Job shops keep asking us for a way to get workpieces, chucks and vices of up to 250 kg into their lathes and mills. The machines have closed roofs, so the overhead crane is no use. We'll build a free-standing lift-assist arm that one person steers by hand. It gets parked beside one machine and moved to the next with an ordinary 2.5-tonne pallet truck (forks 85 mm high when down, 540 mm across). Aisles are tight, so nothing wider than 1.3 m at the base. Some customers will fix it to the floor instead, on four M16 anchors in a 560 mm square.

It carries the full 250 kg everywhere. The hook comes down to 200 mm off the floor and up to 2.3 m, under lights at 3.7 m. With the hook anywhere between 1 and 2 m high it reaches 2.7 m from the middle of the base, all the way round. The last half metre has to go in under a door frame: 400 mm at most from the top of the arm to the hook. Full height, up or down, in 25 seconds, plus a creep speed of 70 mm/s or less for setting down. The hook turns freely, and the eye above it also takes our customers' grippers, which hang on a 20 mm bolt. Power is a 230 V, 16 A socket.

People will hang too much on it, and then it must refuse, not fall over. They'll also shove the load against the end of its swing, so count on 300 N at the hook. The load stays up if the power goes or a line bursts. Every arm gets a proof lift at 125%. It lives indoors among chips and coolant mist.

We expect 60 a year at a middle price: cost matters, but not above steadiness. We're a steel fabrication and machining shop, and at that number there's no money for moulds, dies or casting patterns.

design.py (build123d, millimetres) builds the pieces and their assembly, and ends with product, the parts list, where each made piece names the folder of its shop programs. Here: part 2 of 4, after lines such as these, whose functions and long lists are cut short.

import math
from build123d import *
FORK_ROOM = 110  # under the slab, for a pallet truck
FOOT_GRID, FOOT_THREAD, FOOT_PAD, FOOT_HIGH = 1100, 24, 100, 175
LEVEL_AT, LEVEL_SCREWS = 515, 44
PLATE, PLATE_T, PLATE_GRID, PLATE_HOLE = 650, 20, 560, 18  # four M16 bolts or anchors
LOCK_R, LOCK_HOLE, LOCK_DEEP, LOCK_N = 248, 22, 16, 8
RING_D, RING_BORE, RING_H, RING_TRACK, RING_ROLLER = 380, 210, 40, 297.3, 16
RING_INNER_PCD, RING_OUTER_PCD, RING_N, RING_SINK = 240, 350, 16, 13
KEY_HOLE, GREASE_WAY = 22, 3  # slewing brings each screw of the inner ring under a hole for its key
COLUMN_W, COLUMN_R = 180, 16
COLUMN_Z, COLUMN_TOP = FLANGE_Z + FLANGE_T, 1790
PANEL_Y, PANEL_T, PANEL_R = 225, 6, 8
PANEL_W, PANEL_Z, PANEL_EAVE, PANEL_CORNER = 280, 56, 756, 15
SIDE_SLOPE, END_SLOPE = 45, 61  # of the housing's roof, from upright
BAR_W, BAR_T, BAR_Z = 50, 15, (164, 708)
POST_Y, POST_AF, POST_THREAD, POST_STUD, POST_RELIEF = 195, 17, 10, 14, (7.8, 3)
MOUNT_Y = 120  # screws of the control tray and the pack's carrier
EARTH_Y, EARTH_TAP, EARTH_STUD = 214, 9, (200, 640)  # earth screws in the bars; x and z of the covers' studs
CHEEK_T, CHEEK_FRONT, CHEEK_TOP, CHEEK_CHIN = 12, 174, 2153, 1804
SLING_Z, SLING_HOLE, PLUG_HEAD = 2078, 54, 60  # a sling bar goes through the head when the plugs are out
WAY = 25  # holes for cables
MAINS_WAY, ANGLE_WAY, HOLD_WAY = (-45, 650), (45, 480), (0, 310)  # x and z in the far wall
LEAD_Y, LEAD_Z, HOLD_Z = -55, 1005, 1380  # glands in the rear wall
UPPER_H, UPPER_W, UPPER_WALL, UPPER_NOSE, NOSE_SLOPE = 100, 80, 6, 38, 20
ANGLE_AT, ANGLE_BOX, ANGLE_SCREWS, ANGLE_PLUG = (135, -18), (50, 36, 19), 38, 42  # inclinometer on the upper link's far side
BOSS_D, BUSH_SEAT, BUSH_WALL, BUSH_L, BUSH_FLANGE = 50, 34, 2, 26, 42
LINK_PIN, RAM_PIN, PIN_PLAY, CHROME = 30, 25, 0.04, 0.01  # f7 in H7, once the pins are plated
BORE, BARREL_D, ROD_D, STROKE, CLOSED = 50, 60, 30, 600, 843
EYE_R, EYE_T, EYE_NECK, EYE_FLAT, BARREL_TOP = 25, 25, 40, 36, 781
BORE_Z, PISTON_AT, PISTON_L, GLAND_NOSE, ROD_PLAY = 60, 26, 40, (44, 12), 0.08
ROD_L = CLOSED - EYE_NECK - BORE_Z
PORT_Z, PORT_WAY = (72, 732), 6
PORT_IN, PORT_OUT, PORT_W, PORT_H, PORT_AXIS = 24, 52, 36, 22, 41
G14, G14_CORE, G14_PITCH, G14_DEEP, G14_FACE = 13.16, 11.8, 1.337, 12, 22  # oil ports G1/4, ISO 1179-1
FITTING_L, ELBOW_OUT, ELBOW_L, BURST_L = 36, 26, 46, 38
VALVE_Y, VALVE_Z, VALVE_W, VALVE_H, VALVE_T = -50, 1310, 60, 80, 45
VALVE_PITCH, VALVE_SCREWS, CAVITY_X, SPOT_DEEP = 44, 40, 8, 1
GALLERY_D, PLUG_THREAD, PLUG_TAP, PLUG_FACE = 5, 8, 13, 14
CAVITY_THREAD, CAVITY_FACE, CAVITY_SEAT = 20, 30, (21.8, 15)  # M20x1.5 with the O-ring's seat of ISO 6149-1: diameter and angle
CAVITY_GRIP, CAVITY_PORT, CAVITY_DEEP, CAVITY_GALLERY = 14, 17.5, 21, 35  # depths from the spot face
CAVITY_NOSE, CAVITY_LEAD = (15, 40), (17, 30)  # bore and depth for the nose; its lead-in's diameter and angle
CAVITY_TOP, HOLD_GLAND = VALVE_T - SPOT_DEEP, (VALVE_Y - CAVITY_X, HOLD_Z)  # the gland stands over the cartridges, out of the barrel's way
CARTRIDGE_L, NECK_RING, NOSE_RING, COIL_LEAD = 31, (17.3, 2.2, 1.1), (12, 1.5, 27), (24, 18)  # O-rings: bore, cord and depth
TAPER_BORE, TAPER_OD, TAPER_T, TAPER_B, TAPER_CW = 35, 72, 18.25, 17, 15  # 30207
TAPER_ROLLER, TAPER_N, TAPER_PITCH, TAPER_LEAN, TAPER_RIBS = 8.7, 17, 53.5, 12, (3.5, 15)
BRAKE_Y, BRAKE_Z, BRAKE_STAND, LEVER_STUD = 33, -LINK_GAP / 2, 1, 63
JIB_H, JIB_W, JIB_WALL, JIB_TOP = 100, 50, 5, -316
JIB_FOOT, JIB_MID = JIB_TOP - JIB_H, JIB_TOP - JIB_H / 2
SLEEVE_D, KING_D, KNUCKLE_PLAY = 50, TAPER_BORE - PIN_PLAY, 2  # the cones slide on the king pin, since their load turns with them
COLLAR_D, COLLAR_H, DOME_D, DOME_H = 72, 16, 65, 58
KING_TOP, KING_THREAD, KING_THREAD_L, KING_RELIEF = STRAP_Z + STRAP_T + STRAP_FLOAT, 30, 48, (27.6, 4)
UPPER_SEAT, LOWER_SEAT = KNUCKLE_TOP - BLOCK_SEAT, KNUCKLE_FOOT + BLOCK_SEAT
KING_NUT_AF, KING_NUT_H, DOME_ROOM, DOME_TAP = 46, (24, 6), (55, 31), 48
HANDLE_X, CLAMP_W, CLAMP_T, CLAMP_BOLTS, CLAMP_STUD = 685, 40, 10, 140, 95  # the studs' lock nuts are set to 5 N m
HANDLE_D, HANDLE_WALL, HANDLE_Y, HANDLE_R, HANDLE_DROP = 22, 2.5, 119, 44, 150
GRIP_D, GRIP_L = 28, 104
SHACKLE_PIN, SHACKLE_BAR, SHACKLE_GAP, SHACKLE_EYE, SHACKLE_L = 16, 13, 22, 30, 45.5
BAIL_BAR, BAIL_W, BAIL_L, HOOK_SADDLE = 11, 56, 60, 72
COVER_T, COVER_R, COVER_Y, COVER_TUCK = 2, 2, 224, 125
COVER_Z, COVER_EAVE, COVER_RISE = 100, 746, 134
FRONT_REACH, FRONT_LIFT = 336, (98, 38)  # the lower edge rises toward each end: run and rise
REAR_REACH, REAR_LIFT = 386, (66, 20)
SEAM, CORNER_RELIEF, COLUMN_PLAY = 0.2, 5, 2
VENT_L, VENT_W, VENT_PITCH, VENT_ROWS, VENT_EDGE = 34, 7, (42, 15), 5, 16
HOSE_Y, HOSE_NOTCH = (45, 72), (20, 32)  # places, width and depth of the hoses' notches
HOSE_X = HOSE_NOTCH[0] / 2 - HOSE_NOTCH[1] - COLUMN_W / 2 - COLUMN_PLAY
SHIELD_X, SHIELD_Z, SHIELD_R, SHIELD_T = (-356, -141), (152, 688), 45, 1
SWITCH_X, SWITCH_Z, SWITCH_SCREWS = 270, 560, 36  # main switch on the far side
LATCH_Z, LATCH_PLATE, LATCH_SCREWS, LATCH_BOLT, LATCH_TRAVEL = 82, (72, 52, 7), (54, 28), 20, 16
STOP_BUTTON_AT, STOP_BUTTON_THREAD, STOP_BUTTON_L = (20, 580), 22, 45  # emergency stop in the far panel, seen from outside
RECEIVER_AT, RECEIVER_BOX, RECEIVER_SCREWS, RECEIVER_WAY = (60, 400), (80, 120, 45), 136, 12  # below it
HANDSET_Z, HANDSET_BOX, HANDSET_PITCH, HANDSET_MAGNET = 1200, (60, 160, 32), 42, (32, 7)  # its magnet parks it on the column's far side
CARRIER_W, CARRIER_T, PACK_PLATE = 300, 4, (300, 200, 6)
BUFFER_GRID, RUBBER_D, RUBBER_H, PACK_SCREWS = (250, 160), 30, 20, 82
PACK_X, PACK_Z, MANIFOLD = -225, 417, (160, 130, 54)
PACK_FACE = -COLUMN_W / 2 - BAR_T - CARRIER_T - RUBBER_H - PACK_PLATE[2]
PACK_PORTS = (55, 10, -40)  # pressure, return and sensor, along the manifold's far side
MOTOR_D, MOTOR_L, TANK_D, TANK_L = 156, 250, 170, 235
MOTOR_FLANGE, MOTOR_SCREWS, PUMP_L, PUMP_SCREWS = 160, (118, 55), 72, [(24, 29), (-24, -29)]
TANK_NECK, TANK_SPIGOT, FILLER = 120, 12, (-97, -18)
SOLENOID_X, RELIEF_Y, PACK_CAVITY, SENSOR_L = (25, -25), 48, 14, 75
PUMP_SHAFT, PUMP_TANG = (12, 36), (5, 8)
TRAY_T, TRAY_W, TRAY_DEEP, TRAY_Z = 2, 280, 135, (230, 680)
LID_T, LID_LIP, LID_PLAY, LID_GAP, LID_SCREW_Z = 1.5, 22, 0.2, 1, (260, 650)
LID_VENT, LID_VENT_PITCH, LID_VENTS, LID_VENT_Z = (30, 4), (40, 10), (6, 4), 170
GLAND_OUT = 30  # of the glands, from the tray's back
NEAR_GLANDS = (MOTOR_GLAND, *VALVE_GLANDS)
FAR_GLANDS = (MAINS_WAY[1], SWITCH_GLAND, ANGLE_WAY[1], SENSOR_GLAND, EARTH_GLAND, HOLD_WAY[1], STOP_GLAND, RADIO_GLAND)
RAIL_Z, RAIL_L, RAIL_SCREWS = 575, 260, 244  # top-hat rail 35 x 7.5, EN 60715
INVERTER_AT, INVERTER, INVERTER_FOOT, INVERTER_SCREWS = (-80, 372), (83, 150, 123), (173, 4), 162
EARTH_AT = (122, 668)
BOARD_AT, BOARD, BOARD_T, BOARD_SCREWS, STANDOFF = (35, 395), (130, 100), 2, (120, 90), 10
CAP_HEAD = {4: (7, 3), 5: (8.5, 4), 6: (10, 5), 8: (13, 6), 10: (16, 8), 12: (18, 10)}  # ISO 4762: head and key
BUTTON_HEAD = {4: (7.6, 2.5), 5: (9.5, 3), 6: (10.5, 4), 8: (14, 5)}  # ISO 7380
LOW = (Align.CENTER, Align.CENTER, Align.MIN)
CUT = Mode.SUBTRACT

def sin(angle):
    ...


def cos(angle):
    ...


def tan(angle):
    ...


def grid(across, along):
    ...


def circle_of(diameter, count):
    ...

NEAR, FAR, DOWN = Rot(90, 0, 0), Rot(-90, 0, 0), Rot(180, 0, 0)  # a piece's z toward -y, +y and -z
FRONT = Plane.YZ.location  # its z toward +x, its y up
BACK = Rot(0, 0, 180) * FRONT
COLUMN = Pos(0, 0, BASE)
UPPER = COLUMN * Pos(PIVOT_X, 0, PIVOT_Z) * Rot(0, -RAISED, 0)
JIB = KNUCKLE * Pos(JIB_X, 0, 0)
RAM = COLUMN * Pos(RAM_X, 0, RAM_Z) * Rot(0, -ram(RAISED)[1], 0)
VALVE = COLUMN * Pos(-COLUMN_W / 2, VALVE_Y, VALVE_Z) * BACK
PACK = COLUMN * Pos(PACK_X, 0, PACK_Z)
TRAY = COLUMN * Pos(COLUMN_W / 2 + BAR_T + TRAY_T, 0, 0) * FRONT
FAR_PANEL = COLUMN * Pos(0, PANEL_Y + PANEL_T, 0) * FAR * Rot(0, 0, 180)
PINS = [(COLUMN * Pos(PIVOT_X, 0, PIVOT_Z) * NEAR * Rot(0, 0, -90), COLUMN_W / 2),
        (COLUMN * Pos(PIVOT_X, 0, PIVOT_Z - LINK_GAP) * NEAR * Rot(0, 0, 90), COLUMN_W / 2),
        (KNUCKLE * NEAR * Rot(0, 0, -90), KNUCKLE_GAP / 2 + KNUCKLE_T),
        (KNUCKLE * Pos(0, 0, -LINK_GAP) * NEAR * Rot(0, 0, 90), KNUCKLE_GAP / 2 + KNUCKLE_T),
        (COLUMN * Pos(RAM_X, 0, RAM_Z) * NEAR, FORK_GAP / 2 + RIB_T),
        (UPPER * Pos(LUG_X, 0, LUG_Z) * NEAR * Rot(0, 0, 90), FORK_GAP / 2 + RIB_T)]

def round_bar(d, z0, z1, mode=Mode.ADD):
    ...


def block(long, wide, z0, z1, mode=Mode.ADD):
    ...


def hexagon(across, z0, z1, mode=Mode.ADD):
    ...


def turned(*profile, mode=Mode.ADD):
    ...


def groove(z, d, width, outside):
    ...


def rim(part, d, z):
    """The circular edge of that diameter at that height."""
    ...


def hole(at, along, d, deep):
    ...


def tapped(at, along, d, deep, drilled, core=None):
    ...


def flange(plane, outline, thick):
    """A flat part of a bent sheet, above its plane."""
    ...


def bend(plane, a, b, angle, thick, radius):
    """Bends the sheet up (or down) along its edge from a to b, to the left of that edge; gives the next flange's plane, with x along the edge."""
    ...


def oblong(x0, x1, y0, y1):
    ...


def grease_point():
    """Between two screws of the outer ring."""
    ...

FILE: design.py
def make_dome_grip():
    with BuildPart() as dome:  # screws onto the king pin, over its nut
        with BuildSketch(Plane.XZ) as half:
            with BuildLine():
                Polyline((0, DOME_H), (0, 0), (DOME_D / 2, 0), (DOME_D / 2, DOME_H - DOME_D / 2))
                RadiusArc((0, DOME_H), (DOME_D / 2, DOME_H - DOME_D / 2), DOME_D / 2)
            make_face()
        revolve(axis=Axis.Z)
        round_bar(DOME_ROOM[0], 0, DOME_ROOM[1], CUT)
        tapped((0, 0, 0), (0, 0, 1), KING_THREAD, DOME_TAP, DOME_TAP + 3, KING_THREAD - 1.5)
    return dome.part


def make_handle_clamp():
    with BuildPart() as clamp:
        with BuildSketch():
            SlotCenterToCenter(CLAMP_BOLTS, CLAMP_W, rotation=90)
            with GridLocations(0, CLAMP_BOLTS, 1, 2):
                Circle(9 / 2, mode=CUT)
            Circle(10 / 2, mode=CUT)  # vents the tube
        extrude(amount=CLAMP_T)
    return clamp.part


def make_handle_tube():
    out = HANDLE_Y - JIB_W / 2 - CLAMP_T
    with BuildPart() as tube:
        with BuildLine(Plane.YZ):
            FilletPolyline((0, 0), (0, out), (-HANDLE_DROP, out), radius=HANDLE_R)
        with BuildSketch():
            Circle(HANDLE_D / 2)
            Circle(HANDLE_D / 2 - HANDLE_WALL, mode=CUT)
        sweep()
    return tube.part


# ================================================================ housing
def cover(reach, lift, rear):
    """One blank: end wall, two side walls and a hipped roof. The end wall faces +x."""
    t, r, gap = COVER_T, COVER_R, CORNER_RELIEF
    half, inner = COVER_Y - t, reach - t
    end_back, side_back = r * tan(END_SLOPE / 2), r * tan(SIDE_SLOPE / 2)
    foot, top, edge = COVER_Z + lift[1], COVER_EAVE - gap, half - r
    deep, run = inner - r - COVER_TUCK, COVER_RISE * tan(END_SLOPE)
    with BuildPart() as sheet:
        end = Plane.YZ.offset(inner)
        flange(end, [(0, foot), (edge, foot), (edge, top), (edge - gap, COVER_EAVE - end_back), (0, COVER_EAVE - end_back)], t)
        roof = bend(end, (0, COVER_EAVE - end_back), (edge - gap, COVER_EAVE - end_back), -END_SLOPE, t, r)
        ridge, slope = half - COVER_RISE * tan(SIDE_SLOPE) - SEAM, COVER_RISE / cos(END_SLOPE) - end_back
        crown = r * tan((90 - END_SLOPE) / 2) if rear else 0
        flange(roof, [(0, 0), (edge - gap, 0), (edge - gap, (r + gap - SEAM) / cos(END_SLOPE) - end_back), (ridge, slope - crown), (0, slope - crown)], t)
        if rear:
            deck = bend(roof, (0, slope - crown), (ridge, slope - crown), END_SLOPE - 90, t, r)
            flange(deck, oblong(0, ridge, 0, inner - run - crown - COLUMN_W / 2 - COLUMN_PLAY), t)
        wall = bend(end, (edge, top), (edge, foot), -90, t, r)
        eave = side_back - gap
        flange(wall, [(0, 0), (top - foot, 0), (top - COVER_Z, lift[0]), (top - COVER_Z, deep), (eave, deep), (eave, gap)], t)
        hip = bend(wall, (eave, gap), (eave, deep), -SIDE_SLOPE, t, r)
        rise = COVER_RISE - (SEAM if rear else COLUMN_PLAY)
        seam = lambda up: (up + side_back) * cos(SIDE_SLOPE) * tan(END_SLOPE) + SEAM - r - gap
        high = rise / cos(SIDE_SLOPE) - side_back
        start = (r + gap - SEAM) / tan(END_SLOPE) / cos(SIDE_SLOPE) - side_back
        flange(hip, [(0, 0), (deep - gap, 0), (inner - r - gap - COLUMN_W / 2 - COLUMN_PLAY, high), (seam(high), high), (0, start)], t)
        if rear:
            with BuildSketch(hip) as vents:
                for row in range(VENT_ROWS):
                    up = VENT_EDGE + row * VENT_PITCH[1]
                    last = inner - r - gap - PANEL_W / 2 - VENT_L / 2 - 6 + row % 2 * VENT_PITCH[0] / 4
                    with Locations(*[(last - k * VENT_PITCH[0], up) for k in range(int((last - seam(up) - VENT_L / 2 - 12) // VENT_PITCH[0]) + 1)]):
                        SlotOverall(VENT_L, VENT_W)
            extrude(amount=t, mode=CUT)
        for z in BAR_Z:
            hole((inner, POST_Y, z), (1, 0, 0), 12, t)
        mirror(about=Plane.XZ)
    return sheet.part


def make_front_cover():
    with BuildPart() as front:
        add(cover(FRONT_REACH, FRONT_LIFT, rear=False))
        hole((SWITCH_X, COVER_Y, SWITCH_Z), (0, -1, 0), 10, COVER_T)
        for x, z in grid(SWITCH_SCREWS, SWITCH_SCREWS):
            hole((SWITCH_X + x, COVER_Y, SWITCH_Z + z), (0, -1, 0), 4.5, COVER_T)
        hole((EARTH_STUD[0], COVER_Y, EARTH_STUD[1]), (0, -1, 0), 4, COVER_T)
    return front.part


def make_rear_cover():
    wide, deep = HOSE_NOTCH
    with BuildPart() as rear:
        add(cover(REAR_REACH, REAR_LIFT, rear=True))
        with BuildSketch(Plane.XY.offset(COVER_EAVE + COVER_RISE)):
            with Locations(*[(COLUMN_W / 2 + COLUMN_PLAY, -y) for y in HOSE_Y]):
                Rectangle(2 * deep - wide, wide - 2)
            with Locations(*[(-HOSE_X, -y) for y in HOSE_Y]):
                Circle(wide / 2)
        extrude(amount=COVER_T, mode=CUT)
        hole((EARTH_STUD[0], -COVER_Y, EARTH_STUD[1]), (0, 1, 0), 4, COVER_T)
    return rear.part


def make_type_shield():
    with BuildPart() as shield:
        with BuildSketch() as face:
            Rectangle(SHIELD_X[1] - SHIELD_X[0], SHIELD_Z[1] - SHIELD_Z[0], align=Align.MIN)
            fillet(face.vertices().group_by(Axis.X)[0], SHIELD_R)
        extrude(amount=SHIELD_T)
    return shield.part


def post_length(reach):
    return reach - COVER_T - COLUMN_W / 2 - BAR_T


def cover_post(reach):
    long = post_length(reach)
    with BuildPart() as post:
        hexagon(POST_AF, 0, long)
        for shoulder, way in ((0, -1), (long, 1)):
            round_bar(POST_THREAD, shoulder, shoulder + way * POST_STUD)
            chamfer(rim(post, POST_THREAD, shoulder + way * POST_STUD), 1)
            groove(min(shoulder, shoulder + way * POST_RELIEF[1]), *POST_RELIEF, POST_THREAD)
    return post.part


def make_front_post():
    return cover_post(FRONT_REACH)


def make_rear_post():
    return cover_post(REAR_REACH)


def mount_holes():
    return [(side * MOUNT_Y, z) for z in BAR_Z for side in (-1, 1)]


def make_pack_carrier():
    with BuildPart() as carrier:
        with BuildSketch():
            with Locations((0, sum(BAR_Z) / 2)):
                RectangleRounded(CARRIER_W, BAR_Z[1] - BAR_Z[0] + BAR_W, 10)
                RectangleRounded(COLUMN_W, BAR_Z[1] - BAR_Z[0] - 2 * BAR_W, 20, mode=CUT)
            with Locations(*mount_holes(), *[(y, PACK_Z + z) for y, z in grid(*BUFFER_GRID)]):
                Circle(9 / 2, mode=CUT)
        extrude(amount=CARRIER_T)
    return carrier.part


def make_pack_plate():
    with BuildPart() as plate:
        with BuildSketch():
            RectangleRounded(*PACK_PLATE[:2], 10)
            with GridLocations(*BUFFER_GRID, 2, 2):
                Circle(9 / 2, mode=CUT)
            with GridLocations(PACK_SCREWS, 0, 2, 1):
                Circle(11 / 2, mode=CUT)
        extrude(amount=PACK_PLATE[2])
    return plate.part


def inverter_screws():
    return [(INVERTER_AT[0], INVERTER_AT[1] + side * INVERTER_SCREWS / 2) for side in (-1, 1)]


def board_screws():
    return [(BOARD_AT[0] + y, BOARD_AT[1] + z) for y, z in grid(*BOARD_SCREWS)]


def tray_taps():
    """Place and direction of the tray's M4 threads."""
    taps = [((x, z, 0), (0, 0, -1)) for x, z in ((-RAIL_SCREWS / 2, RAIL_Z), (RAIL_SCREWS / 2, RAIL_Z), EARTH_AT, *inverter_screws())]
    return taps + [((side * (TRAY_W / 2 + TRAY_T), z, TRAY_DEEP - LID_LIP / 2), (-side, 0, 0)) for side in (-1, 1) for z in LID_SCREW_Z]


def make_control_tray():
    t, edge, high = TRAY_T, TRAY_W / 2 - TRAY_T, TRAY_Z[1] - TRAY_Z[0]
    with BuildPart() as tray:  # its inner face lies on z = 0
        back = Plane.XY.offset(-t)
        flange(back, oblong(-edge, edge, BAR_Z[0] - BAR_W / 2, BAR_Z[1] + BAR_W / 2), t)
        for side, glands in ((-1, NEAR_GLANDS), (1, FAR_GLANDS)):
            ends = [(side * edge, z) for z in TRAY_Z[::-side]]
            flange(bend(back, *ends, 90, t, t), oblong(0, high, 0, TRAY_DEEP - t), t)
            for z in glands:
                hole((side * TRAY_W / 2, z, GLAND_OUT), (side, 0, 0), 16.2, t)
        for y, z in mount_holes():
            hole((y, z, 0), (0, 0, -1), 9, t)
        for y, z in board_screws():
            hole((y, z, 0), (0, 0, -1), 4.2, t)
        for at, along in tray_taps():
            hole(at, along, 4, t)
    return tray.part


def make_control_lid():
    t, r = LID_T, 2
    wide, high = TRAY_W / 2 + TRAY_T + LID_PLAY - r, (TRAY_Z[1] - TRAY_Z[0]) / 2 + LID_GAP + r
    with BuildPart() as lid:  # its inner face lies on z = 0
        with BuildSketch():
            Rectangle(2 * wide, 2 * high)
            with GridLocations(0, 2 * LID_VENT_Z, 1, 2), GridLocations(*LID_VENT_PITCH, *LID_VENTS):
                SlotOverall(*LID_VENT, mode=CUT)  # air for the inverter
        extrude(amount=t)
        for side in (-1, 1):
            across, along = wide - CORNER_RELIEF, high - CORNER_RELIEF
            flange(bend(Plane.XY, (-side * across, side * high), (side * across, side * high), -90, t, r), oblong(0, 2 * across, 0, TRAY_DEEP - r), t)
            flange(bend(Plane.XY, (side * wide, side * along), (side * wide, -side * along), -90, t, r), oblong(0, 2 * along, 0, LID_LIP - r), t)
            for z in LID_SCREW_Z:
                hole((side * (wide + r), z - sum(TRAY_Z) / 2, -LID_LIP / 2 - LID_GAP), (side, 0, 0), 5, t)
    return lid.part


def make_relay_board():
    with BuildPart() as board:  # interlocks up against down and switches inverter and valves
        with BuildSketch():
            Rectangle(*BOARD)
            with GridLocations(*BOARD_SCREWS, 2, 2):
                Circle(3.2 / 2, mode=CUT)
        extrude(amount=BOARD_T)
    return board.part


# ================================================================ bought: fasteners
def shank(d, long):
    turned((0, 0), (d / 2, 0), (d / 2, 0.6 - long), (d / 2 - 0.6, -long), (0, -long))


def make_cap_screw(d, long):
    head, key = CAP_HEAD[d]
    with BuildPart() as screw:
        round_bar(head, 0, d)
        chamfer(rim(screw, head, d), d / 10)
        hexagon(key, 0.45 * d, d, CUT)
        shank(d, long)
    return screw.part


def make_button_screw(d, long):
    head, key = BUTTON_HEAD[d]
    with BuildPart() as screw:
        with BuildSketch(Plane.XZ):
            with BuildLine():
                Polyline((0.2 * head, 0.55 * d), (0, 0.55 * d), (0, 0), (head / 2, 0), (head / 2, 0.08 * d))
                RadiusArc((0.2 * head, 0.55 * d), (head / 2, 0.08 * d), 0.6 * head)
            make_face()
        revolve(axis=Axis.Z)
        hexagon(key, 0.2 * d, d, CUT)
        shank(d, long)
    return screw.part


def make_pan_screw():
    with BuildPart() as screw:
        round_bar(5.6, 0, 2.4)
        fillet(rim(screw, 5.6, 2.4), 1.3)
        block(3, 0.7, 1, 3, CUT)
        block(0.7, 3, 1, 3, CUT)
        shank(3, 6)
    return screw.part


def make_countersunk_screw():
    with BuildPart() as screw:
        turned((0, 0), (13.44, 0), (6, -7.44), (0, -7.44))
        shank(12, 30)
        hexagon(8, -4.5, 0, CUT)
    return screw.part


def make_set_screw(d, long):
    with BuildPart() as screw:
        shank(d, long)
        hexagon(d / 2, -min(0.7 * d, long / 2), 0, CUT)
    return screw.part


def make_threaded_rod(d, long):
    with BuildPart() as rod:
        shank(d, long)
        chamfer(rim(rod, d, 0), 0.6)
    return rod.part


def hex_head(across, z0, z1):
    ease = 0.062 * across
    with BuildPart(mode=Mode.PRIVATE) as head:
        hexagon(across, z0, z1)
        turned((0, z0), (across / 2, z0), (0.58 * across, z0 + ease), (0.58 * across, z1 - ease), (across / 2, z1), (0, z1), mode=Mode.INTERSECT)
    add(head.part)


def make_hex_bolt(d, long, across, high):
    with BuildPart() as bolt:
        hex_head(across, 0, high)
        shank(d, long)
    return bolt.part


def make_nut(d, across, high, insert=0):
    with BuildPart() as nut:
        hex_head(across, 0, high)
        if insert:
            turned((0, high), (0.47 * across, high), (0.4 * across, high + insert), (0, high + insert))
        Hole(d / 2)
    return nut.part


def make_dowel(d, long):
    with BuildPart() as dowel:
        round_bar(d, 0, long)
        chamfer(dowel.edges().filter_by(GeomType.CIRCLE), d / 10)
    return dowel.part


def make_grease_nipple():
    with BuildPart() as nipple:  # DIN 71412 A
        shank(6, 5.5)
        with BuildSketch():
            RegularPolygon(7 / 2, 6, major_radius=False, rotation=30)
        extrude(amount=3)
        turned((0, 3), (3, 3), (2.45, 4.4), (2.45, 5.8), (3.25, 6.8), (3.25, 7.9), (1.6, 10.5), (0, 10.5))
        round_bar(2, 10, 10.5, CUT)
        with Locations((0, 0, 9.6)):
            Sphere(0.9)  # the ball that closes it
        round_bar(2.5, -5.5, 3, CUT)
    return nipple.part


def make_clinch_stud():
    with BuildPart() as stud:
        round_bar(4, 0, 10)
        chamfer(rim(stud, 4, 10), 0.5)
    return stud.part


def make_gland_nut():
    with BuildPart() as nut:
        hexagon(19, 0, 2.8)
        Hole(16 / 2)
    return nut.part


def make_dome_nut():
    with BuildPart() as nut:
        round_bar(15.2, 1, 20)
        fillet(rim(nut, 15.2, 20), 7.5)
        hex_head(16, 0, 8)
        round_bar(10, 0, 12, CUT)
    return nut.part


def make_ring(outside, inside, high):
    with BuildPart() as ring:
        round_bar(outside, 0, high)
        Hole(inside / 2)
    return ring.part


def make_o_ring(bore, cord):
    with BuildPart() as ring:
        Torus((bore + cord) / 2, cord / 2)
    return ring.part


# ================================================================ bought: bearings and seals
def make_slewing_outer_ring():
    track, vee, middle = RING_TRACK / 2 + 0.25, RING_ROLLER * 0.707, RING_H / 2
    with BuildPart() as ring:
        turned((track, 0), (RING_D / 2, 0), (RING_D / 2, RING_H), (track, RING_H), (track, middle + vee), (track + vee, middle), (track, middle - vee))
        chamfer(rim(ring, RING_D, 0) + rim(ring, RING_D, RING_H), 2)
        with PolarLocations(RING_OUTER_PCD / 2, RING_N):
            round_bar(12, 0, RING_H, CUT)
        x, y = grease_point()
        hole((x, y, RING_H), (0, 0, -1), GREASE_WAY + 1, middle + GREASE_WAY)
        hole((x, y, middle), (-x, -y, 0), GREASE_WAY, RING_OUTER_PCD / 2 - track)
    return ring.part


def make_slewing_inner_ring():
    track, vee, middle = RING_TRACK / 2, RING_ROLLER * 0.707, RING_H / 2
    with BuildPart() as ring:  # the crossed rollers are one ridge on this ring
        turned((RING_BORE / 2, 0), (track - 0.25, 0), (track - 0.25, middle - vee), (track, middle - vee), (track + vee, middle),
               (track, middle + vee), (track - 0.25, middle + vee), (track - 0.25, RING_H), (RING_BORE / 2, RING_H))
        chamfer(rim(ring, RING_BORE, 0) + rim(ring, RING_BORE, RING_H), 2)
        with Locations((0, 0, RING_H)), PolarLocations(RING_INNER_PCD / 2, RING_N):
            CounterBoreHole(14 / 2, 20 / 2, RING_SINK)
    return ring.part


def taper_rollers():
    """The rollers' distance from their common apex, the apex's height, and half a roller's cone angle."""
    reach = TAPER_PITCH / 2 / sin(TAPER_LEAN)
    return reach, sum(TAPER_RIBS) / 2 - reach * cos(TAPER_LEAN), math.degrees(math.atan(TAPER_ROLLER / 2 / reach))


def make_taper_cup():
    _, apex, half = taper_rollers()
    r_low, r_high = ((z - apex) * tan(TAPER_LEAN + half) + 0.04 for z in (0, TAPER_CW))
    with BuildPart() as ring:
        turned((r_low, 0), (TAPER_OD / 2, 0), (TAPER_OD / 2, TAPER_CW), (r_high, TAPER_CW))
        fillet(rim(ring, TAPER_OD, 0), 1.5)
    return ring.part


def make_taper_cone():
    (reach, apex, half), (low, high) = taper_rollers(), TAPER_RIBS
    long = high - low
    r_low, r_high = ((z - apex) * tan(TAPER_LEAN - half) + 0.05 for z in TAPER_RIBS)
    with BuildPart() as ring:  # the rollers are one body with the cone, without their cage
        turned((TAPER_BORE / 2, TAPER_T - TAPER_B), (r_low + 1, TAPER_T - TAPER_B), (r_low + 1, low), (r_low, low), (r_high, high),
               (r_high + 3, high), (r_high + 3, TAPER_T), (TAPER_BORE / 2, TAPER_T))
        fillet(rim(ring, TAPER_BORE, TAPER_T), 1.5)
        with Locations(*[Rot(0, 0, 360 * k / TAPER_N) * Pos(0, 0, apex) * Rot(0, TAPER_LEAN, 0) * Pos(0, 0, reach) for k in range(TAPER_N)]):
            Cone((reach - long / 2) * tan(half), (reach + long / 2) * tan(half), long)
    return ring.part


def make_shaft_seal():
    r, room, wide = SLEEVE_D / 2, (TAPER_OD - SLEEVE_D) / 2, 8
    case = [(0.93, 0), (1, 0.1), (1, 0.9), (0.93, 1), (0.76, 1), (0.72, 0.95), (0.72, 0.28)]
    lip = [(0.3, 0.28), (0.25, 0.42), (0.36, 0.6), (0.36, 0.88), (0.3, 0.95), (0.23, 0.95), (0, 0.72), (0.205, 0.28), (0.22, 0)]
    with BuildPart() as seal:
        turned(*[(r + a * room, b * wide) for a, b in case], *[(r + a * wide, b * wide) for a, b in lip])
    return seal.part


def make_link_bush():
    with BuildPart() as bush:
        round_bar(BUSH_SEAT, BUSH_WALL - BUSH_L, 0)
        chamfer(rim(bush, BUSH_SEAT, BUSH_WALL - BUSH_L), 0.4)
        round_bar(BUSH_FLANGE, 0, BUSH_WALL)
        Hole(LINK_PIN / 2)
        fillet(rim(bush, LINK_PIN, BUSH_WALL), 1.8)
    return bush.part


# ================================================================ bought: fittings of the base, column and jib
def make_foot_pad():
    with BuildPart() as pad:
        turned((0, 0), (FOOT_PAD / 2, 0), (FOOT_PAD / 2, 7), (FOOT_PAD / 2 - 4, 10), (22, 15), (17, 24), (0, 24))
        with Locations((0, 0, 20)):
            Sphere(11, mode=CUT)
    return pad.part


def make_foot_stud():
    with BuildPart() as stud:
        with Locations((0, 0, 20)):
            Sphere(11)
        round_bar(16, 20, 32)
        round_bar(FOOT_THREAD, 32, FOOT_HIGH)
        chamfer(rim(stud, FOOT_THREAD, FOOT_HIGH) + rim(stud, FOOT_THREAD, 32), 1.5)
        hex_head(36, 56, 78)
        hexagon(12, FOOT_HIGH - 12, FOOT_HIGH, CUT)
    return stud.part


def make_level_housing():
    with BuildPart() as housing:
        with BuildSketch():
            SlotCenterToCenter(LEVEL_SCREWS, 14)
            with GridLocations(LEVEL_SCREWS, 0, 2, 1):
                Circle(4.3 / 2, mode=CUT)
        extrude(amount=4)
        block(34, 14, 0, 18)
        fillet(housing.edges().filter_by(Axis.X).group_by(Axis.Z)[-1], 6)
        hole((-15, 0, 11), (1, 0, 0), 9, 30)
        block(20, 14, 12, 18, CUT)
    return housing.part


def make_level_vial():
    with BuildPart() as vial:
        with Locations((0, 0, 11)):
            Cylinder(9 / 2, 30, rotation=(0, 90, 0))
    return vial.part


def make_head_plug():
    with BuildPart() as plug:
        round_bar(PLUG_HEAD, 0, 3)
        fillet(rim(plug, PLUG_HEAD, 3), 2)
        skirt, barb = SLING_HOLE / 2 - 0.1, -CHEEK_T - 0.2
        turned((skirt - 1.4, 0), (skirt, 0), (skirt, barb), (skirt + 0.7, barb), (skirt - 0.6, barb - 3), (skirt - 1.4, barb - 3))
        with PolarLocations(skirt, 8):
            block(6, 3, barb - 3, 0, CUT)
    return plug.part


def make_warning_sign():
    with BuildPart() as sign:
        with BuildSketch():
            RegularPolygon(58, 3, rotation=90)
        extrude(amount=0.5)
    return sign.part


def make_latch_housing():
    wide, high, thick = LATCH_PLATE
    axis = LOCK_R - PANEL_Y - PANEL_T
    with BuildPart() as housing:
        with BuildSketch():
            RectangleRounded(wide, high, 4)
            with GridLocations(*LATCH_SCREWS, 2, 2):
                Circle(9 / 2, mode=CUT)
        extrude(amount=thick)
        block(LATCH_BOLT + 14, high, 0, axis + LATCH_BOLT / 2 + 6)
        fillet(housing.edges().filter_by(Axis.Y).group_by(Axis.Z)[-1], 10)
        hole((0, -high / 2, axis), (0, 1, 0), LATCH_BOLT + 0.2, high)
        hole((0, -LATCH_TRAVEL - 0.1, axis), (0, 1, 0), LATCH_BOLT + 6, LATCH_TRAVEL + 6.2)  # room for the bolt's collar; cam and spring are left out
    return housing.part


def make_latch_bolt():
    high, axis = LATCH_PLATE[1], LOCK_R - PANEL_Y - PANEL_T
    crank = high / 2 + LATCH_TRAVEL + LATCH_BOLT / 2 + 3
    with BuildPart() as bolt:
        with BuildLine(Plane.XY.offset(axis)):
            FilletPolyline((0, -high / 2), (0, crank), (22, crank), radius=LATCH_BOLT / 2 + 2)
        with BuildSketch(Plane((0, -high / 2, axis), z_dir=(0, 1, 0))):
            Circle(LATCH_BOLT / 2)
        sweep()
        chamfer(bolt.edges().group_by(Axis.Y)[0], 1.5)
        with Locations(Pos(0, 0, axis) * FAR):
            round_bar(LATCH_BOLT + 5, 0, 6)
        with Locations((36, crank, axis)):
            Cylinder(LATCH_BOLT / 2 + 1, 32, rotation=(0, 90, 0))
        fillet(bolt.edges().group_by(Axis.X)[-1], 4)
    return bolt.part


def make_lever_stud():
    with BuildPart() as stud:
        round_bar(13, 0, 6)
        round_bar(11.4, 0, 13.8)
        shank(8, LEVER_STUD)
    return stud.part


def make_lever_handle():
    with BuildPart() as lever:
        for x, z, wide, thick in [(0, 18, 11.5, 9.2), (19, 22.4, 10, 7.8), (41, 31.2, 11.8, 8.1), (63, 35.3, 12.6, 7.4)]:
            with BuildSketch(Plane((x, 0, z), x_dir=(0, 1, 0), z_dir=(1, 0, 0))):
                Ellipse(wide / 2, thick / 2)
        loft()
        with Locations((0, 0, 6)):
            Cone(18.5 / 2, 8.1, 20, align=LOW)
        fillet(rim(lever, 16.2, 26), 1.5)
        round_bar(11.4, 6, 13.8, CUT)
    return lever.part


def make_hand_grip():
    with BuildPart() as grip:
        round_bar(GRIP_D, -4, GRIP_L - 4)
        fillet(rim(grip, GRIP_D, -4), 4)
        round_bar(GRIP_D + 4, GRIP_L - 8, GRIP_L - 4)
        with Locations(*[Location((-GRIP_D / 2 - 14, 0, 12 + 21 * k), (90, 0, 0)) for k in range(4)]):
            Cylinder(15.8, GRIP_D, mode=CUT)  # finger grooves
        round_bar(0.97 * HANDLE_D, 0, GRIP_L, CUT)
    return grip.part


def make_shackle_bow():
    leg = (SHACKLE_GAP + SHACKLE_BAR) / 2
    bow = SHACKLE_L - SHACKLE_GAP / 2
    with BuildPart() as shackle:
        with BuildLine(Plane.YZ):
            Line((-leg, 0), (-leg, -bow))
            ThreePointArc((-leg, -bow), (0, -bow - leg), (leg, -bow))
            Line((leg, -bow), (leg, 0))
        with BuildSketch():
            with Locations((0, -leg)):
                Circle(SHACKLE_BAR / 2)
        sweep()
        with Locations(Pos(0, -leg, 0) * NEAR, Pos(0, leg, 0) * NEAR):
            Cylinder(SHACKLE_EYE / 2, SHACKLE_BAR + 1)
        fillet([e for e in shackle.edges().filter_by(GeomType.CIRCLE) if abs(2 * e.radius - SHACKLE_EYE) < 1e-3], 0.4)
        hole((0, -2 * leg, 0), (0, 1, 0), SHACKLE_PIN + 0.2, 4 * leg)
    return shackle.part


def make_hook_bail():
    r, crown = (BAIL_W - BAIL_BAR) / 2, BAIL_BAR / 2
    with BuildPart() as bail:  # its origin is where it bears in the shackle
        with BuildLine(Plane.XZ):
            Line((-r, crown - r), (-r, 20 - BAIL_L))
            ThreePointArc((-r, crown - r), (0, crown), (r, crown - r))
            Line((r, crown - r), (r, 20 - BAIL_L))
        with BuildSketch(Plane.XY.offset(20 - BAIL_L)):
            with Locations((-r, 0)):
                Circle(BAIL_BAR / 2)
        sweep()
        with BuildSketch(Plane.XZ) as yoke:
            Polygon(*oblong(-BAIL_W / 2 - 0.5, BAIL_W / 2 + 0.5, -BAIL_L, 21 - BAIL_L), align=None)
            fillet(yoke.vertices().group_by(Axis.Y)[0], 14)
        extrude(amount=BAIL_BAR / 2 + 1, both=True)
        round_bar(34, -BAIL_L, 14 - BAIL_L)
        round_bar(31, 14 - BAIL_L, 22 - BAIL_L, CUT)
        round_bar(16.2, -BAIL_L, 14 - BAIL_L, CUT)
    return bail.part


HOOK_PATH = [(0, -2, 16, 16), (2, -12, 18, 16), (12, -25, 17, 16), (24, -39, 17, 17), (28.5, -54, 18, 18), (21.5, -73.5, 19, 18),
             (2, -81.5, 19, 18), (-16, -72, 15, 15), (-23, -56, 12, 12), (-26, -46, 10, 10), (-31, -39, 8, 8)]  # x, z, depth and width
HOOK_LATCH = (-11, -14), (-17.5, -47)


def make_hook():
    with BuildPart() as hook:
        for k, (x, z, deep, wide) in enumerate(HOOK_PATH):
            before, after = HOOK_PATH[max(k - 1, 0)], HOOK_PATH[min(k + 1, len(HOOK_PATH) - 1)]
            along = (after[0] - before[0], 0, after[1] - before[1]) if k else (0, 0, -1)
            with BuildSketch(Plane((x, 0, z), x_dir=(0, 1, 0), z_dir=along)):
                Ellipse(wide / 2 - 0.2, deep / 2)
        loft()
        round_bar(21, -6, -0.5)
        round_bar(16, -1, 14)
        round_bar(29, 14, 24)  # the swivel's nut
        fillet(rim(hook, 29, 24), 4)
    return hook.part


def make_hook_latch():
    (x0, z0), (x1, z1) = HOOK_LATCH
    with BuildPart() as latch:
        with BuildSketch(Plane.XZ):
            SlotCenterPoint(((x0 + x1) / 2, (z0 + z1) / 2), (x1, z1), 5)
        extrude(amount=5, both=True)
    return latch.part


# ================================================================ bought: cylinder
def cylinder_eye(plane):
    """A bushed eye about the plane's origin, with its neck along the plane's y."""
    with BuildSketch(plane) as side:
        Circle(EYE_R)
        Rectangle(EYE_FLAT, EYE_NECK, align=(Align.CENTER, Align.MIN))
        fillet([v for v in side.vertices() if 0 < v.Y < EYE_R], 15)
        Circle(RAM_PIN / 2, mode=CUT)
    extrude(side.sketch, amount=EYE_T / 2, both=True)


def make_cylinder_barrel():
    end = BORE_Z + PISTON_AT + PISTON_L + STROKE
    with BuildPart() as barrel:  # one body with its bottom, gland and seals
        round_bar(BARREL_D, EYE_NECK, BARREL_TOP)
        chamfer(barrel.edges().filter_by(GeomType.CIRCLE), 2)
        round_bar(ROD_D + 6, BARREL_TOP, BARREL_TOP + 3)  # wiper
        cylinder_eye(Plane.XZ)
        with Locations(*[((PORT_IN + PORT_OUT) / 2, 0, z) for z in PORT_Z]):
            Box(PORT_OUT - PORT_IN, PORT_W, PORT_H)
        round_bar(BORE, BORE_Z, end, CUT)
        turned(*oblong(GLAND_NOSE[0] / 2, BORE / 2, end, end + GLAND_NOSE[1]), mode=CUT)  # the oil passes round the nose that stops the piston
        round_bar(ROD_D, end, BARREL_TOP + 3, CUT)
        for z in PORT_Z:
            tapped((PORT_AXIS, PORT_W / 2, z), (0, -1, 0), G14, G14_DEEP + 1, PORT_W / 2 + PORT_WAY / 2 + 1, G14_CORE)
            hole((PORT_AXIS, 0, z), (-1, 0, 0), PORT_WAY, PORT_AXIS - GLAND_NOSE[0] / 2 - 1)
    return barrel.part


def make_piston_rod():
    with BuildPart() as rod:  # one body with its piston and seals
        round_bar(ROD_D - ROD_PLAY, 0, ROD_L)
        chamfer(rim(rod, ROD_D - ROD_PLAY, ROD_L), 3)
        round_bar(BORE - ROD_PLAY, PISTON_AT, PISTON_AT + PISTON_L)
        cylinder_eye(Plane((0, 0, ROD_L + EYE_NECK), x_dir=(1, 0, 0), z_dir=(0, 1, 0)))
    return rod.part


# ================================================================ bought: hydraulics
def make_hose_end():
    with BuildPart() as end:
        round_bar(G14, 1 - G14_DEEP, 0)
        hex_head(19, 0, 8)
        round_bar(17, 8, FITTING_L)  # crimped ferrule
        chamfer(rim(end, 17, FITTING_L), 1.5)
        Hole(PORT_WAY / 2)
    return end.part


def make_hose_elbow():
    with BuildPart() as elbow:
        round_bar(G14, 1 - G14_DEEP, 0)
        hex_head(19, 0, 8)
        with Locations(Pos(0, 0, ELBOW_OUT) * Rot(0, 90, 0)):
            round_bar(17, ELBOW_L - 28, ELBOW_L)  # crimped ferrule
        with BuildLine(Plane.XZ) as way:
            FilletPolyline((0, 1 - G14_DEEP), (0, ELBOW_OUT), (ELBOW_L, ELBOW_OUT), radius=12)
        for d, mode in ((10, Mode.ADD), (PORT_WAY, CUT)):
            with BuildSketch(Plane.XY.offset(1 - G14_DEEP)):
                Circle(d / 2)
            sweep(path=way.wire(), mode=mode)
    return elbow.part


def make_burst_valve():
    with BuildPart() as valve:  # sits in the cylinder's port, ahead of every hose
        round_bar(G14, 1 - G14_DEEP, 0)
        hex_head(19, 0, BURST_L)
        round_bar(G14, BURST_L - G14_DEEP - 1, BURST_L, CUT)
        Hole(PORT_WAY / 2)
    return valve.part


def make_gallery_plug():
    with BuildPart() as plug:  # its seal lies in a groove under the collar
        round_bar(12, 0, 4)
        chamfer(rim(plug, 12, 4), 0.5)
        hexagon(4, 0.5, 4, CUT)
        shank(PLUG_THREAD, 8)
    return plug.part


def cartridge_stem():
    """What screws into the valve block; the oil passes between its nose and its side."""
    nose, (bore, cord, deep) = CAVITY_NOSE[0] - PIN_PLAY, NOSE_RING
    turned((0, 0), (nose / 2, 0), (nose / 2, 0.5 - CARTRIDGE_L), (nose / 2 - 0.5, -CARTRIDGE_L), (0, -CARTRIDGE_L))
    round_bar(NECK_RING[0] + 0.4, -4, 0)
    round_bar(CAVITY_THREAD, 1 - CAVITY_GRIP, -4)
    groove(-deep - 0.7 * cord, bore + 0.6, 1.4 * cord, nose)
    round_bar(PORT_WAY, -CARTRIDGE_L, -CAVITY_GRIP, CUT)
    hole((-nose, 0, -CAVITY_PORT), (1, 0, 0), GALLERY_D, 2 * nose)

def make_flow_regulator():
    with BuildPart() as valve:
        cartridge_stem()
        hex_head(24, 0, 14)
        round_bar(16, 14, 24)
        hex_head(19, 24, 31)  # lock nut
        round_bar(22, 31, 56)  # the knob that sets it
        chamfer(rim(valve, 22, 56), 2)
    return valve.part


def make_holding_valve():
    out, high = COIL_LEAD
    with BuildPart() as valve:
        cartridge_stem()
        hex_head(24, 0, 10)
        round_bar(30, 10, 44)  # coil
        round_bar(20, 44, 56)  # knob for lowering by hand
        chamfer(rim(valve, 20, 56) + rim(valve, 30, 44), 2)
        with Locations(Pos(0, 0, high) * FAR):
            round_bar(9, 0, out)  # moulded outlet of its lead
    return valve.part


def tank_screws():
    return [Rot(0, 0, 45 + 90 * k) * Pos(TANK_NECK / 2, 0, -TANK_SPIGOT / 2) * FRONT for k in range(4)]


def manifold_threads():
    """Place, direction, diameter, pitch and depth."""
    (long, wide, high), face = MANIFOLD, PACK_FACE - PACK_X
    threads = [((face, side * PACK_SCREWS / 2, 0), (-1, 0, 0), 10, 1.5, 17) for side in (-1, 1)]
    threads += [((x, wide / 2, 0), (0, -1, 0), G14, G14_PITCH, G14_DEEP + 1) for x in PACK_PORTS]
    cavities = [((x, -wide / 2, 0), (0, 1, 0)) for x in SOLENOID_X] + [((face - long, RELIEF_Y, 0), (1, 0, 0))]
    threads += [(*cavity, CAVITY_THREAD, 1.5, PACK_CAVITY + 2) for cavity in cavities]
    threads += [((x, y, -high / 2 - TANK_SPIGOT), (0, 0, 1), 8, 1.25, 22) for x, y in PUMP_SCREWS]
    return threads + [(tuple(place.position - (0, 0, high / 2)), tuple(-Plane(place).z_dir), 6, 1, 10) for place in tank_screws()]


def make_pack_manifold():
    long, wide, high = MANIFOLD
    with BuildPart() as manifold:
        with Locations((PACK_FACE - PACK_X - long / 2, 0, 0)):
            Box(long, wide, high)
        chamfer(manifold.edges().filter_by(Axis.Z), 3)
        round_bar(TANK_NECK, -high / 2 - TANK_SPIGOT, 0)
        round_bar(60, -high / 2 + 10, high / 2, CUT)  # room for the coupling
        round_bar(PUMP_SHAFT[0], -high / 2 - TANK_SPIGOT, 0, CUT)
        with GridLocations(*MOTOR_SCREWS, 2, 2):
            round_bar(6.6, -high / 2, high / 2, CUT)
            round_bar(11, -high / 2 - TANK_SPIGOT, 7 - high / 2, CUT)
        for at, along, d, _, deep in manifold_threads():
            hole(at, along, d, deep)
    return manifold.part


def make_pump_motor():
    shoulder = PUMP_SHAFT[1] - MANIFOLD[2] - TANK_SPIGOT  # of the pump's shaft
    with BuildPart() as motor:
        round_bar(MOTOR_FLANGE, 0, 14)
        round_bar(MOTOR_D - 22, 14, MOTOR_L - 60)
        with PolarLocations(MOTOR_D / 2 - 6, 24):
            block(12, 3, 34, MOTOR_L - 60)
        round_bar(MOTOR_D, MOTOR_L - 60, MOTOR_L)  # fan cowl
        fillet(rim(motor, MOTOR_D, MOTOR_L), 14)
        for d in (50, 80, 110):
            groove(MOTOR_L - 3, d - 14, 3, d - 2)
        with Locations((0, -92, 0)):
            block(90, 64, 75, 165)  # terminal box
        with Locations(Pos(0, -124, 120) * NEAR):
            round_bar(22, 0, 18)
        round_bar(19, -22, 0)  # shaft
        round_bar(44, shoulder - 4, -12)  # coupling, keyed to it
        round_bar(PUMP_SHAFT[0], shoulder - 4, shoulder + 0.5, CUT)
        block(PUMP_TANG[0] + 0.05, PUMP_SHAFT[0] + 2, shoulder, shoulder + PUMP_TANG[1] + 0.5, CUT)  # its slot drives the pump's tang
        with GridLocations(*MOTOR_SCREWS, 2, 2):
            round_bar(6, 0, 12, CUT)
    return motor.part


def make_gear_pump():
    (shaft, long), (thick, tang) = PUMP_SHAFT, PUMP_TANG
    with BuildPart() as pump:
        with BuildSketch():
            RectangleRounded(70, 80, 20)
            with Locations(*PUMP_SCREWS):
                Circle(8.5 / 2, mode=CUT)
        extrude(amount=-PUMP_L)
        round_bar(shaft - 0.1, 0, long + tang)
        with GridLocations(thick + shaft, 0, 2, 1):
            block(shaft, shaft, long, long + tang, CUT)  # leaves the tang
        round_bar(16, -TANK_L + 50, -PUMP_L)  # suction pipe
        round_bar(56, -TANK_L + 22, -TANK_L + 50)  # strainer
    return pump.part


def make_oil_tank():
    neck, (x, z) = TANK_NECK / 2, FILLER
    with BuildPart() as tank:
        turned((0, -TANK_L), (TANK_D / 2, -TANK_L), (TANK_D / 2, -30), (neck + 3, -TANK_SPIGOT), (neck + 3, 0), (0, 0))
        fillet(rim(tank, TANK_D, -TANK_L), 15)
        with Locations((x, 0, z - 30)):
            Box(50, 34, 34)  # filler
            round_bar(28, 0, 30)
            round_bar(18, -10, 30, CUT)
        hole((x, 0, z - 30), (1, 0, 0), 16, 30)
        turned((0, 3 - TANK_L), (TANK_D / 2 - 13, 3 - TANK_L), (TANK_D / 2 - 3, 13 - TANK_L), (TANK_D / 2 - 3, -31), (neck, -TANK_SPIGOT - 1), (neck, 0), (0, 0), mode=CUT)
        with Locations(*tank_screws()):
            round_bar(6.6, -1, 4, CUT)
    return tank.part


def make_filler_cap():
    with BuildPart() as cap:
        round_bar(42, 0, 18)
        fillet(rim(cap, 42, 18), 4)
        round_bar(18, -10, 0)
    return cap.part


def make_solenoid_valve():
    with BuildPart() as valve:
        round_bar(CAVITY_THREAD, -PACK_CAVITY, 0)
        hex_head(24, 0, 10)
        round_bar(38, 10, 56)
        round_bar(16, 56, 70)  # knob for lowering by hand
        with Locations((0, 32, 0)):
            block(28, 32, 19, 47)  # plug, EN 175301-803
        with Locations((0, 36, 0)):
            round_bar(18, 47, 62)
    return valve.part


def make_relief_valve():
    with BuildPart() as valve:
        round_bar(CAVITY_THREAD, -PACK_CAVITY, 0)
        hex_head(24, 0, 14)
        round_bar(20, 14, 50)  # sealed cap
        chamfer(rim(valve, 20, 50), 2)
    return valve.part


def make_pressure_sensor():
    with BuildPart() as sensor:
        round_bar(G14, 1 - G14_DEEP, 0)
        hex_head(19, 0, 10)
        round_bar(18, 10, 36)
        round_bar(15, 36, SENSOR_L)  # plug M12
        chamfer(rim(sensor, 15, SENSOR_L), 3)
    return sensor.part


def make_rubber_mount():
    with BuildPart() as mount:
        round_bar(RUBBER_D, 0, RUBBER_H)
        round_bar(8, -20, RUBBER_H + 20)
    return mount.part


# ================================================================ bought: electrics
def make_mains_plug():
    with BuildPart() as plug:
        round_bar(36.8, 0, 17.5)
        round_bar(39.5, 17.5, 21.5)
        with BuildSketch(Plane.XY.offset(21.5)):
            Circle(39.5 / 2)
        with BuildSketch(Plane.XY.offset(46)):
            RectangleRounded(20, 19, 6)
        loft()
        round_bar(12, 46, 56)
        with GridLocations(0, 50.4, 1, 2):
            block(9, 20, 0, 17.5, CUT)  # earth contacts
        with GridLocations(19, 0, 2, 1):
            round_bar(4.8, -19, 0)
    return plug.part


def make_cable_gland():
    with BuildPart() as gland:
        round_bar(16, -8, 0)
        hexagon(19, 0, 3.5)
        turned((0, 3.5), (7.6, 3.5), (7.6, 5.5), (10.6, 5.5), (10.6, 19), (7.6, 25), (0, 25))
        Hole(10.2 / 2)
    return gland.part


def make_grommet(wall):
    with BuildPart() as grommet:
        round_bar(WAY + 6, 0, 2)
        turned((0, 0), (WAY / 2, 0), (WAY / 2, -wall), (WAY / 2 + 0.8, -wall), (WAY / 2 - 1, -wall - 4), (0, -wall - 4))
        Hole(18 / 2)
    return grommet.part


def make_cable_bush():
    with BuildPart() as bush:  # squeezed in its hole, it grips the cable
        round_bar(RECEIVER_WAY + 4, 0, 1.5)
        round_bar(RECEIVER_WAY + 0.4, -PANEL_T - 1, 0)
        Hole(CONTROL_D / 2)
    return bush.part


def make_hose_guard():
    with BuildPart() as guard:
        round_bar(HOSE_NOTCH[0] + 6, -2, COVER_T + 2)
        groove(0, HOSE_NOTCH[0], COVER_T, HOSE_NOTCH[0] + 6)
        Hole(14 / 2)
    return guard.part


def make_switch_body():
    with BuildPart() as body:
        with BuildSketch(Plane.XY.offset(-COVER_T)):
            RectangleRounded(43, 43, 4)
        extrude(amount=-29.6)
        round_bar(6, -7, 0, CUT)
        with GridLocations(SWITCH_SCREWS, SWITCH_SCREWS, 2, 2):
            round_bar(4, -COVER_T - 12, 0, CUT)
    return body.part


def make_switch_plate():
    with BuildPart() as plate:
        with BuildSketch():
            RectangleRounded(48, 48, 3)
            Circle(4, mode=CUT)
        extrude(amount=5)
        with GridLocations(SWITCH_SCREWS, SWITCH_SCREWS, 2, 2):
            round_bar(4.2, 0, 5, CUT)
            round_bar(8.2, 2.5, 5, CUT)
    return plate.part


def make_switch_shaft():
    with BuildPart() as shaft:
        round_bar(5.8, -7, 5)
        block(4, 4, 5, 16)
    return shaft.part


def make_switch_knob():
    with BuildPart() as knob:
        round_bar(29, 5.2, 8.3)
        with BuildSketch(Plane.XY.offset(8)):
            SlotOverall(34, 8, rotation=90)
        extrude(amount=17, taper=3)
        block(3.95, 3.95, 5, 16, CUT)
    return knob.part


def make_stop_body():
    with BuildPart() as body:
        round_bar(30, 0, 10)
        fillet(rim(body, 30, 10), 1.2)
        round_bar(STOP_BUTTON_THREAD, -16, 0)
        block(15, 15, -STOP_BUTTON_L, -16)  # contacts
        round_bar(18.3, 3, 10, CUT)
    return body.part


def make_button_nut():
    with BuildPart() as nut:
        hexagon(27, 0, 4)
        Hole(STOP_BUTTON_THREAD / 2)
    return nut.part


def make_stop_head(d):
    with BuildPart() as head:
        round_bar(d, 18, 34)
        fillet(rim(head, d, 34), 8)
        round_bar(18, 7, 18)
    return head.part


def make_handset():
    wide, long, deep = HANDSET_BOX
    with BuildPart() as handset:
        with BuildSketch():
            RectangleRounded(wide, long, 14)
        extrude(amount=deep)
        fillet(handset.edges().group_by(Axis.Z)[-1], 5)
        with GridLocations(0, HANDSET_PITCH, 1, 3):
            round_bar(18.3, deep - 7, deep, CUT)
        round_bar(HANDSET_MAGNET[0], 0, HANDSET_MAGNET[1], CUT)
    return handset.part


def make_handset_magnet():
    with BuildPart() as magnet:
        round_bar(HANDSET_MAGNET[0], 0, HANDSET_MAGNET[1])
    return magnet.part


def make_button_cap():
    with BuildPart() as cap:
        round_bar(18, 7, 15)
        fillet(rim(cap, 18, 15), 1.5)
    return cap.part


def make_radio_receiver():
    wide, long, deep = RECEIVER_BOX
    with BuildPart() as receiver:  # its aerial lies inside, and its lead leaves at the back
        with BuildSketch():
            RectangleRounded(wide, long, 8)
        extrude(amount=deep)
        fillet(receiver.edges().group_by(Axis.Z)[-1], 3)
        with BuildSketch():
            SlotCenterToCenter(RECEIVER_SCREWS, 16, rotation=90)
            with GridLocations(0, RECEIVER_SCREWS, 1, 2):
                Circle(5.5 / 2, mode=CUT)
        extrude(amount=4)
        round_bar(RECEIVER_WAY + 8, 0, 4, CUT)
    return receiver.part


def make_inclinometer():
    long, wide, deep = ANGLE_BOX
    with BuildPart() as sensor:
        with BuildSketch():
            RectangleRounded(long, wide, 4)
            with GridLocations(ANGLE_SCREWS, 0, 2, 1):
                Circle(4.5 / 2, mode=CUT)
        extrude(amount=deep)
        with Locations(Pos(-long / 2, 0, deep / 2) * Rot(0, -90, 0)):
            round_bar(15, 0, ANGLE_PLUG)  # plug M12
    return sensor.part


def make_inverter():
    (wide, high, deep), (foot, thick) = INVERTER, INVERTER_FOOT
    with BuildPart() as inverter:  # mains terminals above, motor and control terminals below
        block(wide, foot, 0, thick)
        with GridLocations(0, INVERTER_SCREWS, 1, 2):
            Hole(4.5 / 2)
        block(wide, high, thick, deep)
        with GridLocations(8, 0, 9, 1):
            block(5, high, thick, 22, CUT)  # ducts of its heat sink
        with Locations((0, high / 4)):
            block(50, 24, deep - 1, deep, CUT)  # display
    return inverter.part


RAIL_SECTION = [(-17.5, 7.5), (-17.5, 6.5), (-13.5, 6.5), (-13.5, 0), (13.5, 0), (13.5, 6.5), (17.5, 6.5), (17.5, 7.5), (12.5, 7.5), (12.5, 1), (-12.5, 1), (-12.5, 7.5)]


def make_top_hat_rail():
    with BuildPart() as rail:
        with BuildSketch(Plane.YZ):
            Polygon(*RAIL_SECTION, align=None)
        extrude(amount=RAIL_L / 2, both=True)
        with GridLocations(RAIL_SCREWS, 0, 2, 1):
            Hole(4.5 / 2)
    return rail.part


def make_rail_device(wide, high, shoulder, deep, poles):
    """A case that clips on the rail, with screw terminals above and below its nose."""
    with BuildPart() as device:
        block(wide, high, 4, shoulder)
        block(wide, high / 2, shoulder, deep)
        block(wide, 35, 6.5, 7.5, CUT)
        block(wide, 31, 4, 7.5, CUT)
        with GridLocations(wide / poles, 0.78 * high, poles, 2):
            round_bar(5, shoulder - 4, shoulder, CUT)
    return device.part


def make_ring_terminal():
    with BuildPart() as terminal:
        with BuildSketch():
            Circle(4)
            Rectangle(4, 10, align=(Align.CENTER, Align.MAX))
            Circle(4.3 / 2, mode=CUT)
        extrude(amount=0.8)
        with Locations(Pos(0, -8, 3) * NEAR):
            round_bar(5.6, 0, 10)
    return terminal.part


# ================================================================ places of the small parts
HALF, BARS = COLUMN_W / 2, COLUMN_W / 2 + BAR_T
HALF_TURN = Rot(0, 0, 180)
ENDS = (Location(), DOWN)  # both ends of a pin or boss
FEET = [Pos(x, y, 0) for x, y in grid(FOOT_GRID, FOOT_GRID)]
BRACKETS = [Rot(0, 0, 45 + 90 * k) * Pos(FOOT_GRID * cos(45), 0, FORK_ROOM) for k in range(4)]
PLATE_BOLTS = [COLUMN * Pos(x, y, PLATE_T) for x, y in grid(PLATE_GRID, PLATE_GRID)]
PANEL = Pos(0, -PANEL_Y, PANEL_Z) * NEAR
KEEPERS = [place * end * Pos(0, 0, half) for place, half in PINS for end in ENDS]
OUTER_SCREWS = [COLUMN * Pos(x, y, COLUMN_Z) for x, y in circle_of(RING_OUTER_PCD, RING_N)]
INCLINOMETER = UPPER * Pos(ANGLE_AT[0], UPPER_W / 2, ANGLE_AT[1]) * FAR
BURST = RAM * Pos(PORT_AXIS, PORT_W / 2, PORT_Z[1]) * FAR
CARTRIDGES = [VALVE * Pos(CAVITY_X, side * VALVE_PITCH / 2, CAVITY_TOP) for side in (-1, 1)]
HOSE_ENDS = [VALVE * Pos(SPOT_DEEP - VALVE_W / 2, side * VALVE_PITCH / 2, CAVITY_TOP - CAVITY_PORT) * Rot(0, -90, 0) for side in (-1, 1)]
PRESSURE_PORT, RETURN_PORT, PRESSURE_SENSOR = [PACK * Pos(x, MANIFOLD[1] / 2, 0) * FAR for x in PACK_PORTS]
ELBOWS = ([port * Rot(0, 0, -90) for port in (PRESSURE_PORT, RETURN_PORT)]
          + [port * Rot(0, 0, 90) for port in (BURST * Pos(0, 0, BURST_L), RAM * Pos(PORT_AXIS, PORT_W / 2, PORT_Z[0]) * FAR)])
SEATS = [JIB * Pos(0, 0, UPPER_SEAT), JIB * Pos(0, 0, LOWER_SEAT) * DOWN]
UNDER_COLLAR = JIB * Pos(0, 0, JIB_FOOT - COLLAR_H)
CLAMPS = [JIB * Pos(HANDLE_X, 0, JIB_MID) * turn * Pos(0, -JIB_W / 2, 0) * NEAR for turn in (Location(), HALF_TURN)]
GRIPS = [JIB * Pos(HANDLE_X, side * HANDLE_Y, JIB_MID - HANDLE_DROP) for side in (-1, 1)]
STOP_BUTTON, RECEIVER = FAR_PANEL * Pos(STOP_BUTTON_AT), FAR_PANEL * Pos(RECEIVER_AT)
HANDSET = COLUMN * Pos(0, HALF, HANDSET_Z) * FAR * HALF_TURN
*BUTTONS, HANDSET_STOP = [HANDSET * Pos(0, k * HANDSET_PITCH, HANDSET_BOX[2] - 10) for k in (-1, 0, 1)]
SHACKLE_SIDE = SHACKLE_GAP / 2 + SHACKLE_BAR + 0.5
COVER_NUTS = [COLUMN * turn * Pos(reach, y, z) * FRONT for turn, reach in ((Location(), FRONT_REACH), (HALF_TURN, REAR_REACH)) for y in (-POST_Y, POST_Y) for z in BAR_Z]
CARRIER = COLUMN * Pos(-BARS, 0, 0) * BACK
MOUNTS = [CARRIER * Pos(y, PACK_Z + z, CARRIER_T) for y, z in grid(*BUFFER_GRID)]
PACK_FOOT = CARRIER * Pos(0, PACK_Z, CARRIER_T + RUBBER_H)
MOTOR = PACK * Pos(0, 0, MANIFOLD[2] / 2)
TANK, PUMP = PACK * Pos(0, 0, -MANIFOLD[2] / 2), PACK * Pos(0, 0, -MANIFOLD[2] / 2 - TANK_SPIGOT)
SOLENOIDS = [PACK * Pos(x, -MANIFOLD[1] / 2, 0) * NEAR for x in SOLENOID_X]
TRAY_GLANDS = [TRAY * Pos(side * (TRAY_W / 2 + TRAY_T), z, GLAND_OUT) * Rot(0, side * 90, 0) for side, row in ((-1, NEAR_GLANDS), (1, FAR_GLANDS)) for z in row]
COLUMN_GLANDS = [COLUMN * Pos(-HALF, y, z) * BACK for y, z in ((LEAD_Y, LEAD_Z), HOLD_GLAND)]
GROMMETS = [COLUMN * Pos(x, HALF, z) * FAR for x, z in (MAINS_WAY, ANGLE_WAY, HOLD_WAY)]
EARTH_POINTS = [TRAY * Pos(*EARTH_AT, 0), COLUMN * Pos(BARS, EARTH_Y, BAR_Z[0]) * FRONT * HALF_TURN,
                COLUMN * Pos(BARS, EARTH_Y, BAR_Z[1]) * FRONT, COLUMN * Pos(-BARS, EARTH_Y, BAR_Z[1]) * BACK]
EARTH_STUDS = [COLUMN * Pos(side * EARTH_STUD[0], COVER_Y, EARTH_STUD[1]) * NEAR for side in (1, -1)]
BOARD_POSTS = [TRAY * Pos(y, z, -TRAY_T) for y, z in board_screws()]
TERMINALS, BREAKER, SUPPLY = (31, 56, 40, 47, 5), (45, 89, 50, 78, 3), (52.5, 90, 44, 58, 6)  # wide, high, shoulder, deep, poles
CONTACTOR, LIMITER = (45, 77, 62, 86, 4), (36, 90, 44, 58, 6)


def point(place, x=0, y=0, z=0):
    return (place * Pos(x, y, z)).position


def numbers(vector, digits=3):
    return [round(v, digits) + 0 for v in vector]


def axis_of(place):
    return numbers(Plane(place).z_dir, 6)


# ================================================================ cables and hoses
def laid(d, *legs, radius=None):
    """The points of a cable that runs straight from corner to corner and rounds each; a leg is a body, a frame and corners in it."""
    corners = [(body, point(place, *corner)) for body, place, *leg in legs for corner in leg]
    ways = [(b - a).normalized() for (_, a), (_, b) in zip(corners, corners[1:])]
    through = [(*corners[0], ways[0])]
    for (body, corner), before, after in zip(corners[1:], ways, ways[1:]):
        back = (radius or 3.3 * d) * tan(before.get_angle(after) / 2)
        through += [(body, corner - before * back, before), (body, corner + after * back, after)]
    through.append((*corners[-1], ways[-1]))
    return [[body, numbers(at, 2), numbers(way)] for k, (body, at, way) in enumerate(through) if k == 0 or (at - through[k - 1][1]).length > 1]


def cable(d, finish, *legs):
    return {"d": d, "finish": finish, "through": laid(d, *legs)}


def hose(*legs):
    return {"d": HOSE_D, "finish": "black rubber", "through": laid(HOSE_D, *legs, radius=HOSE_BEND)}
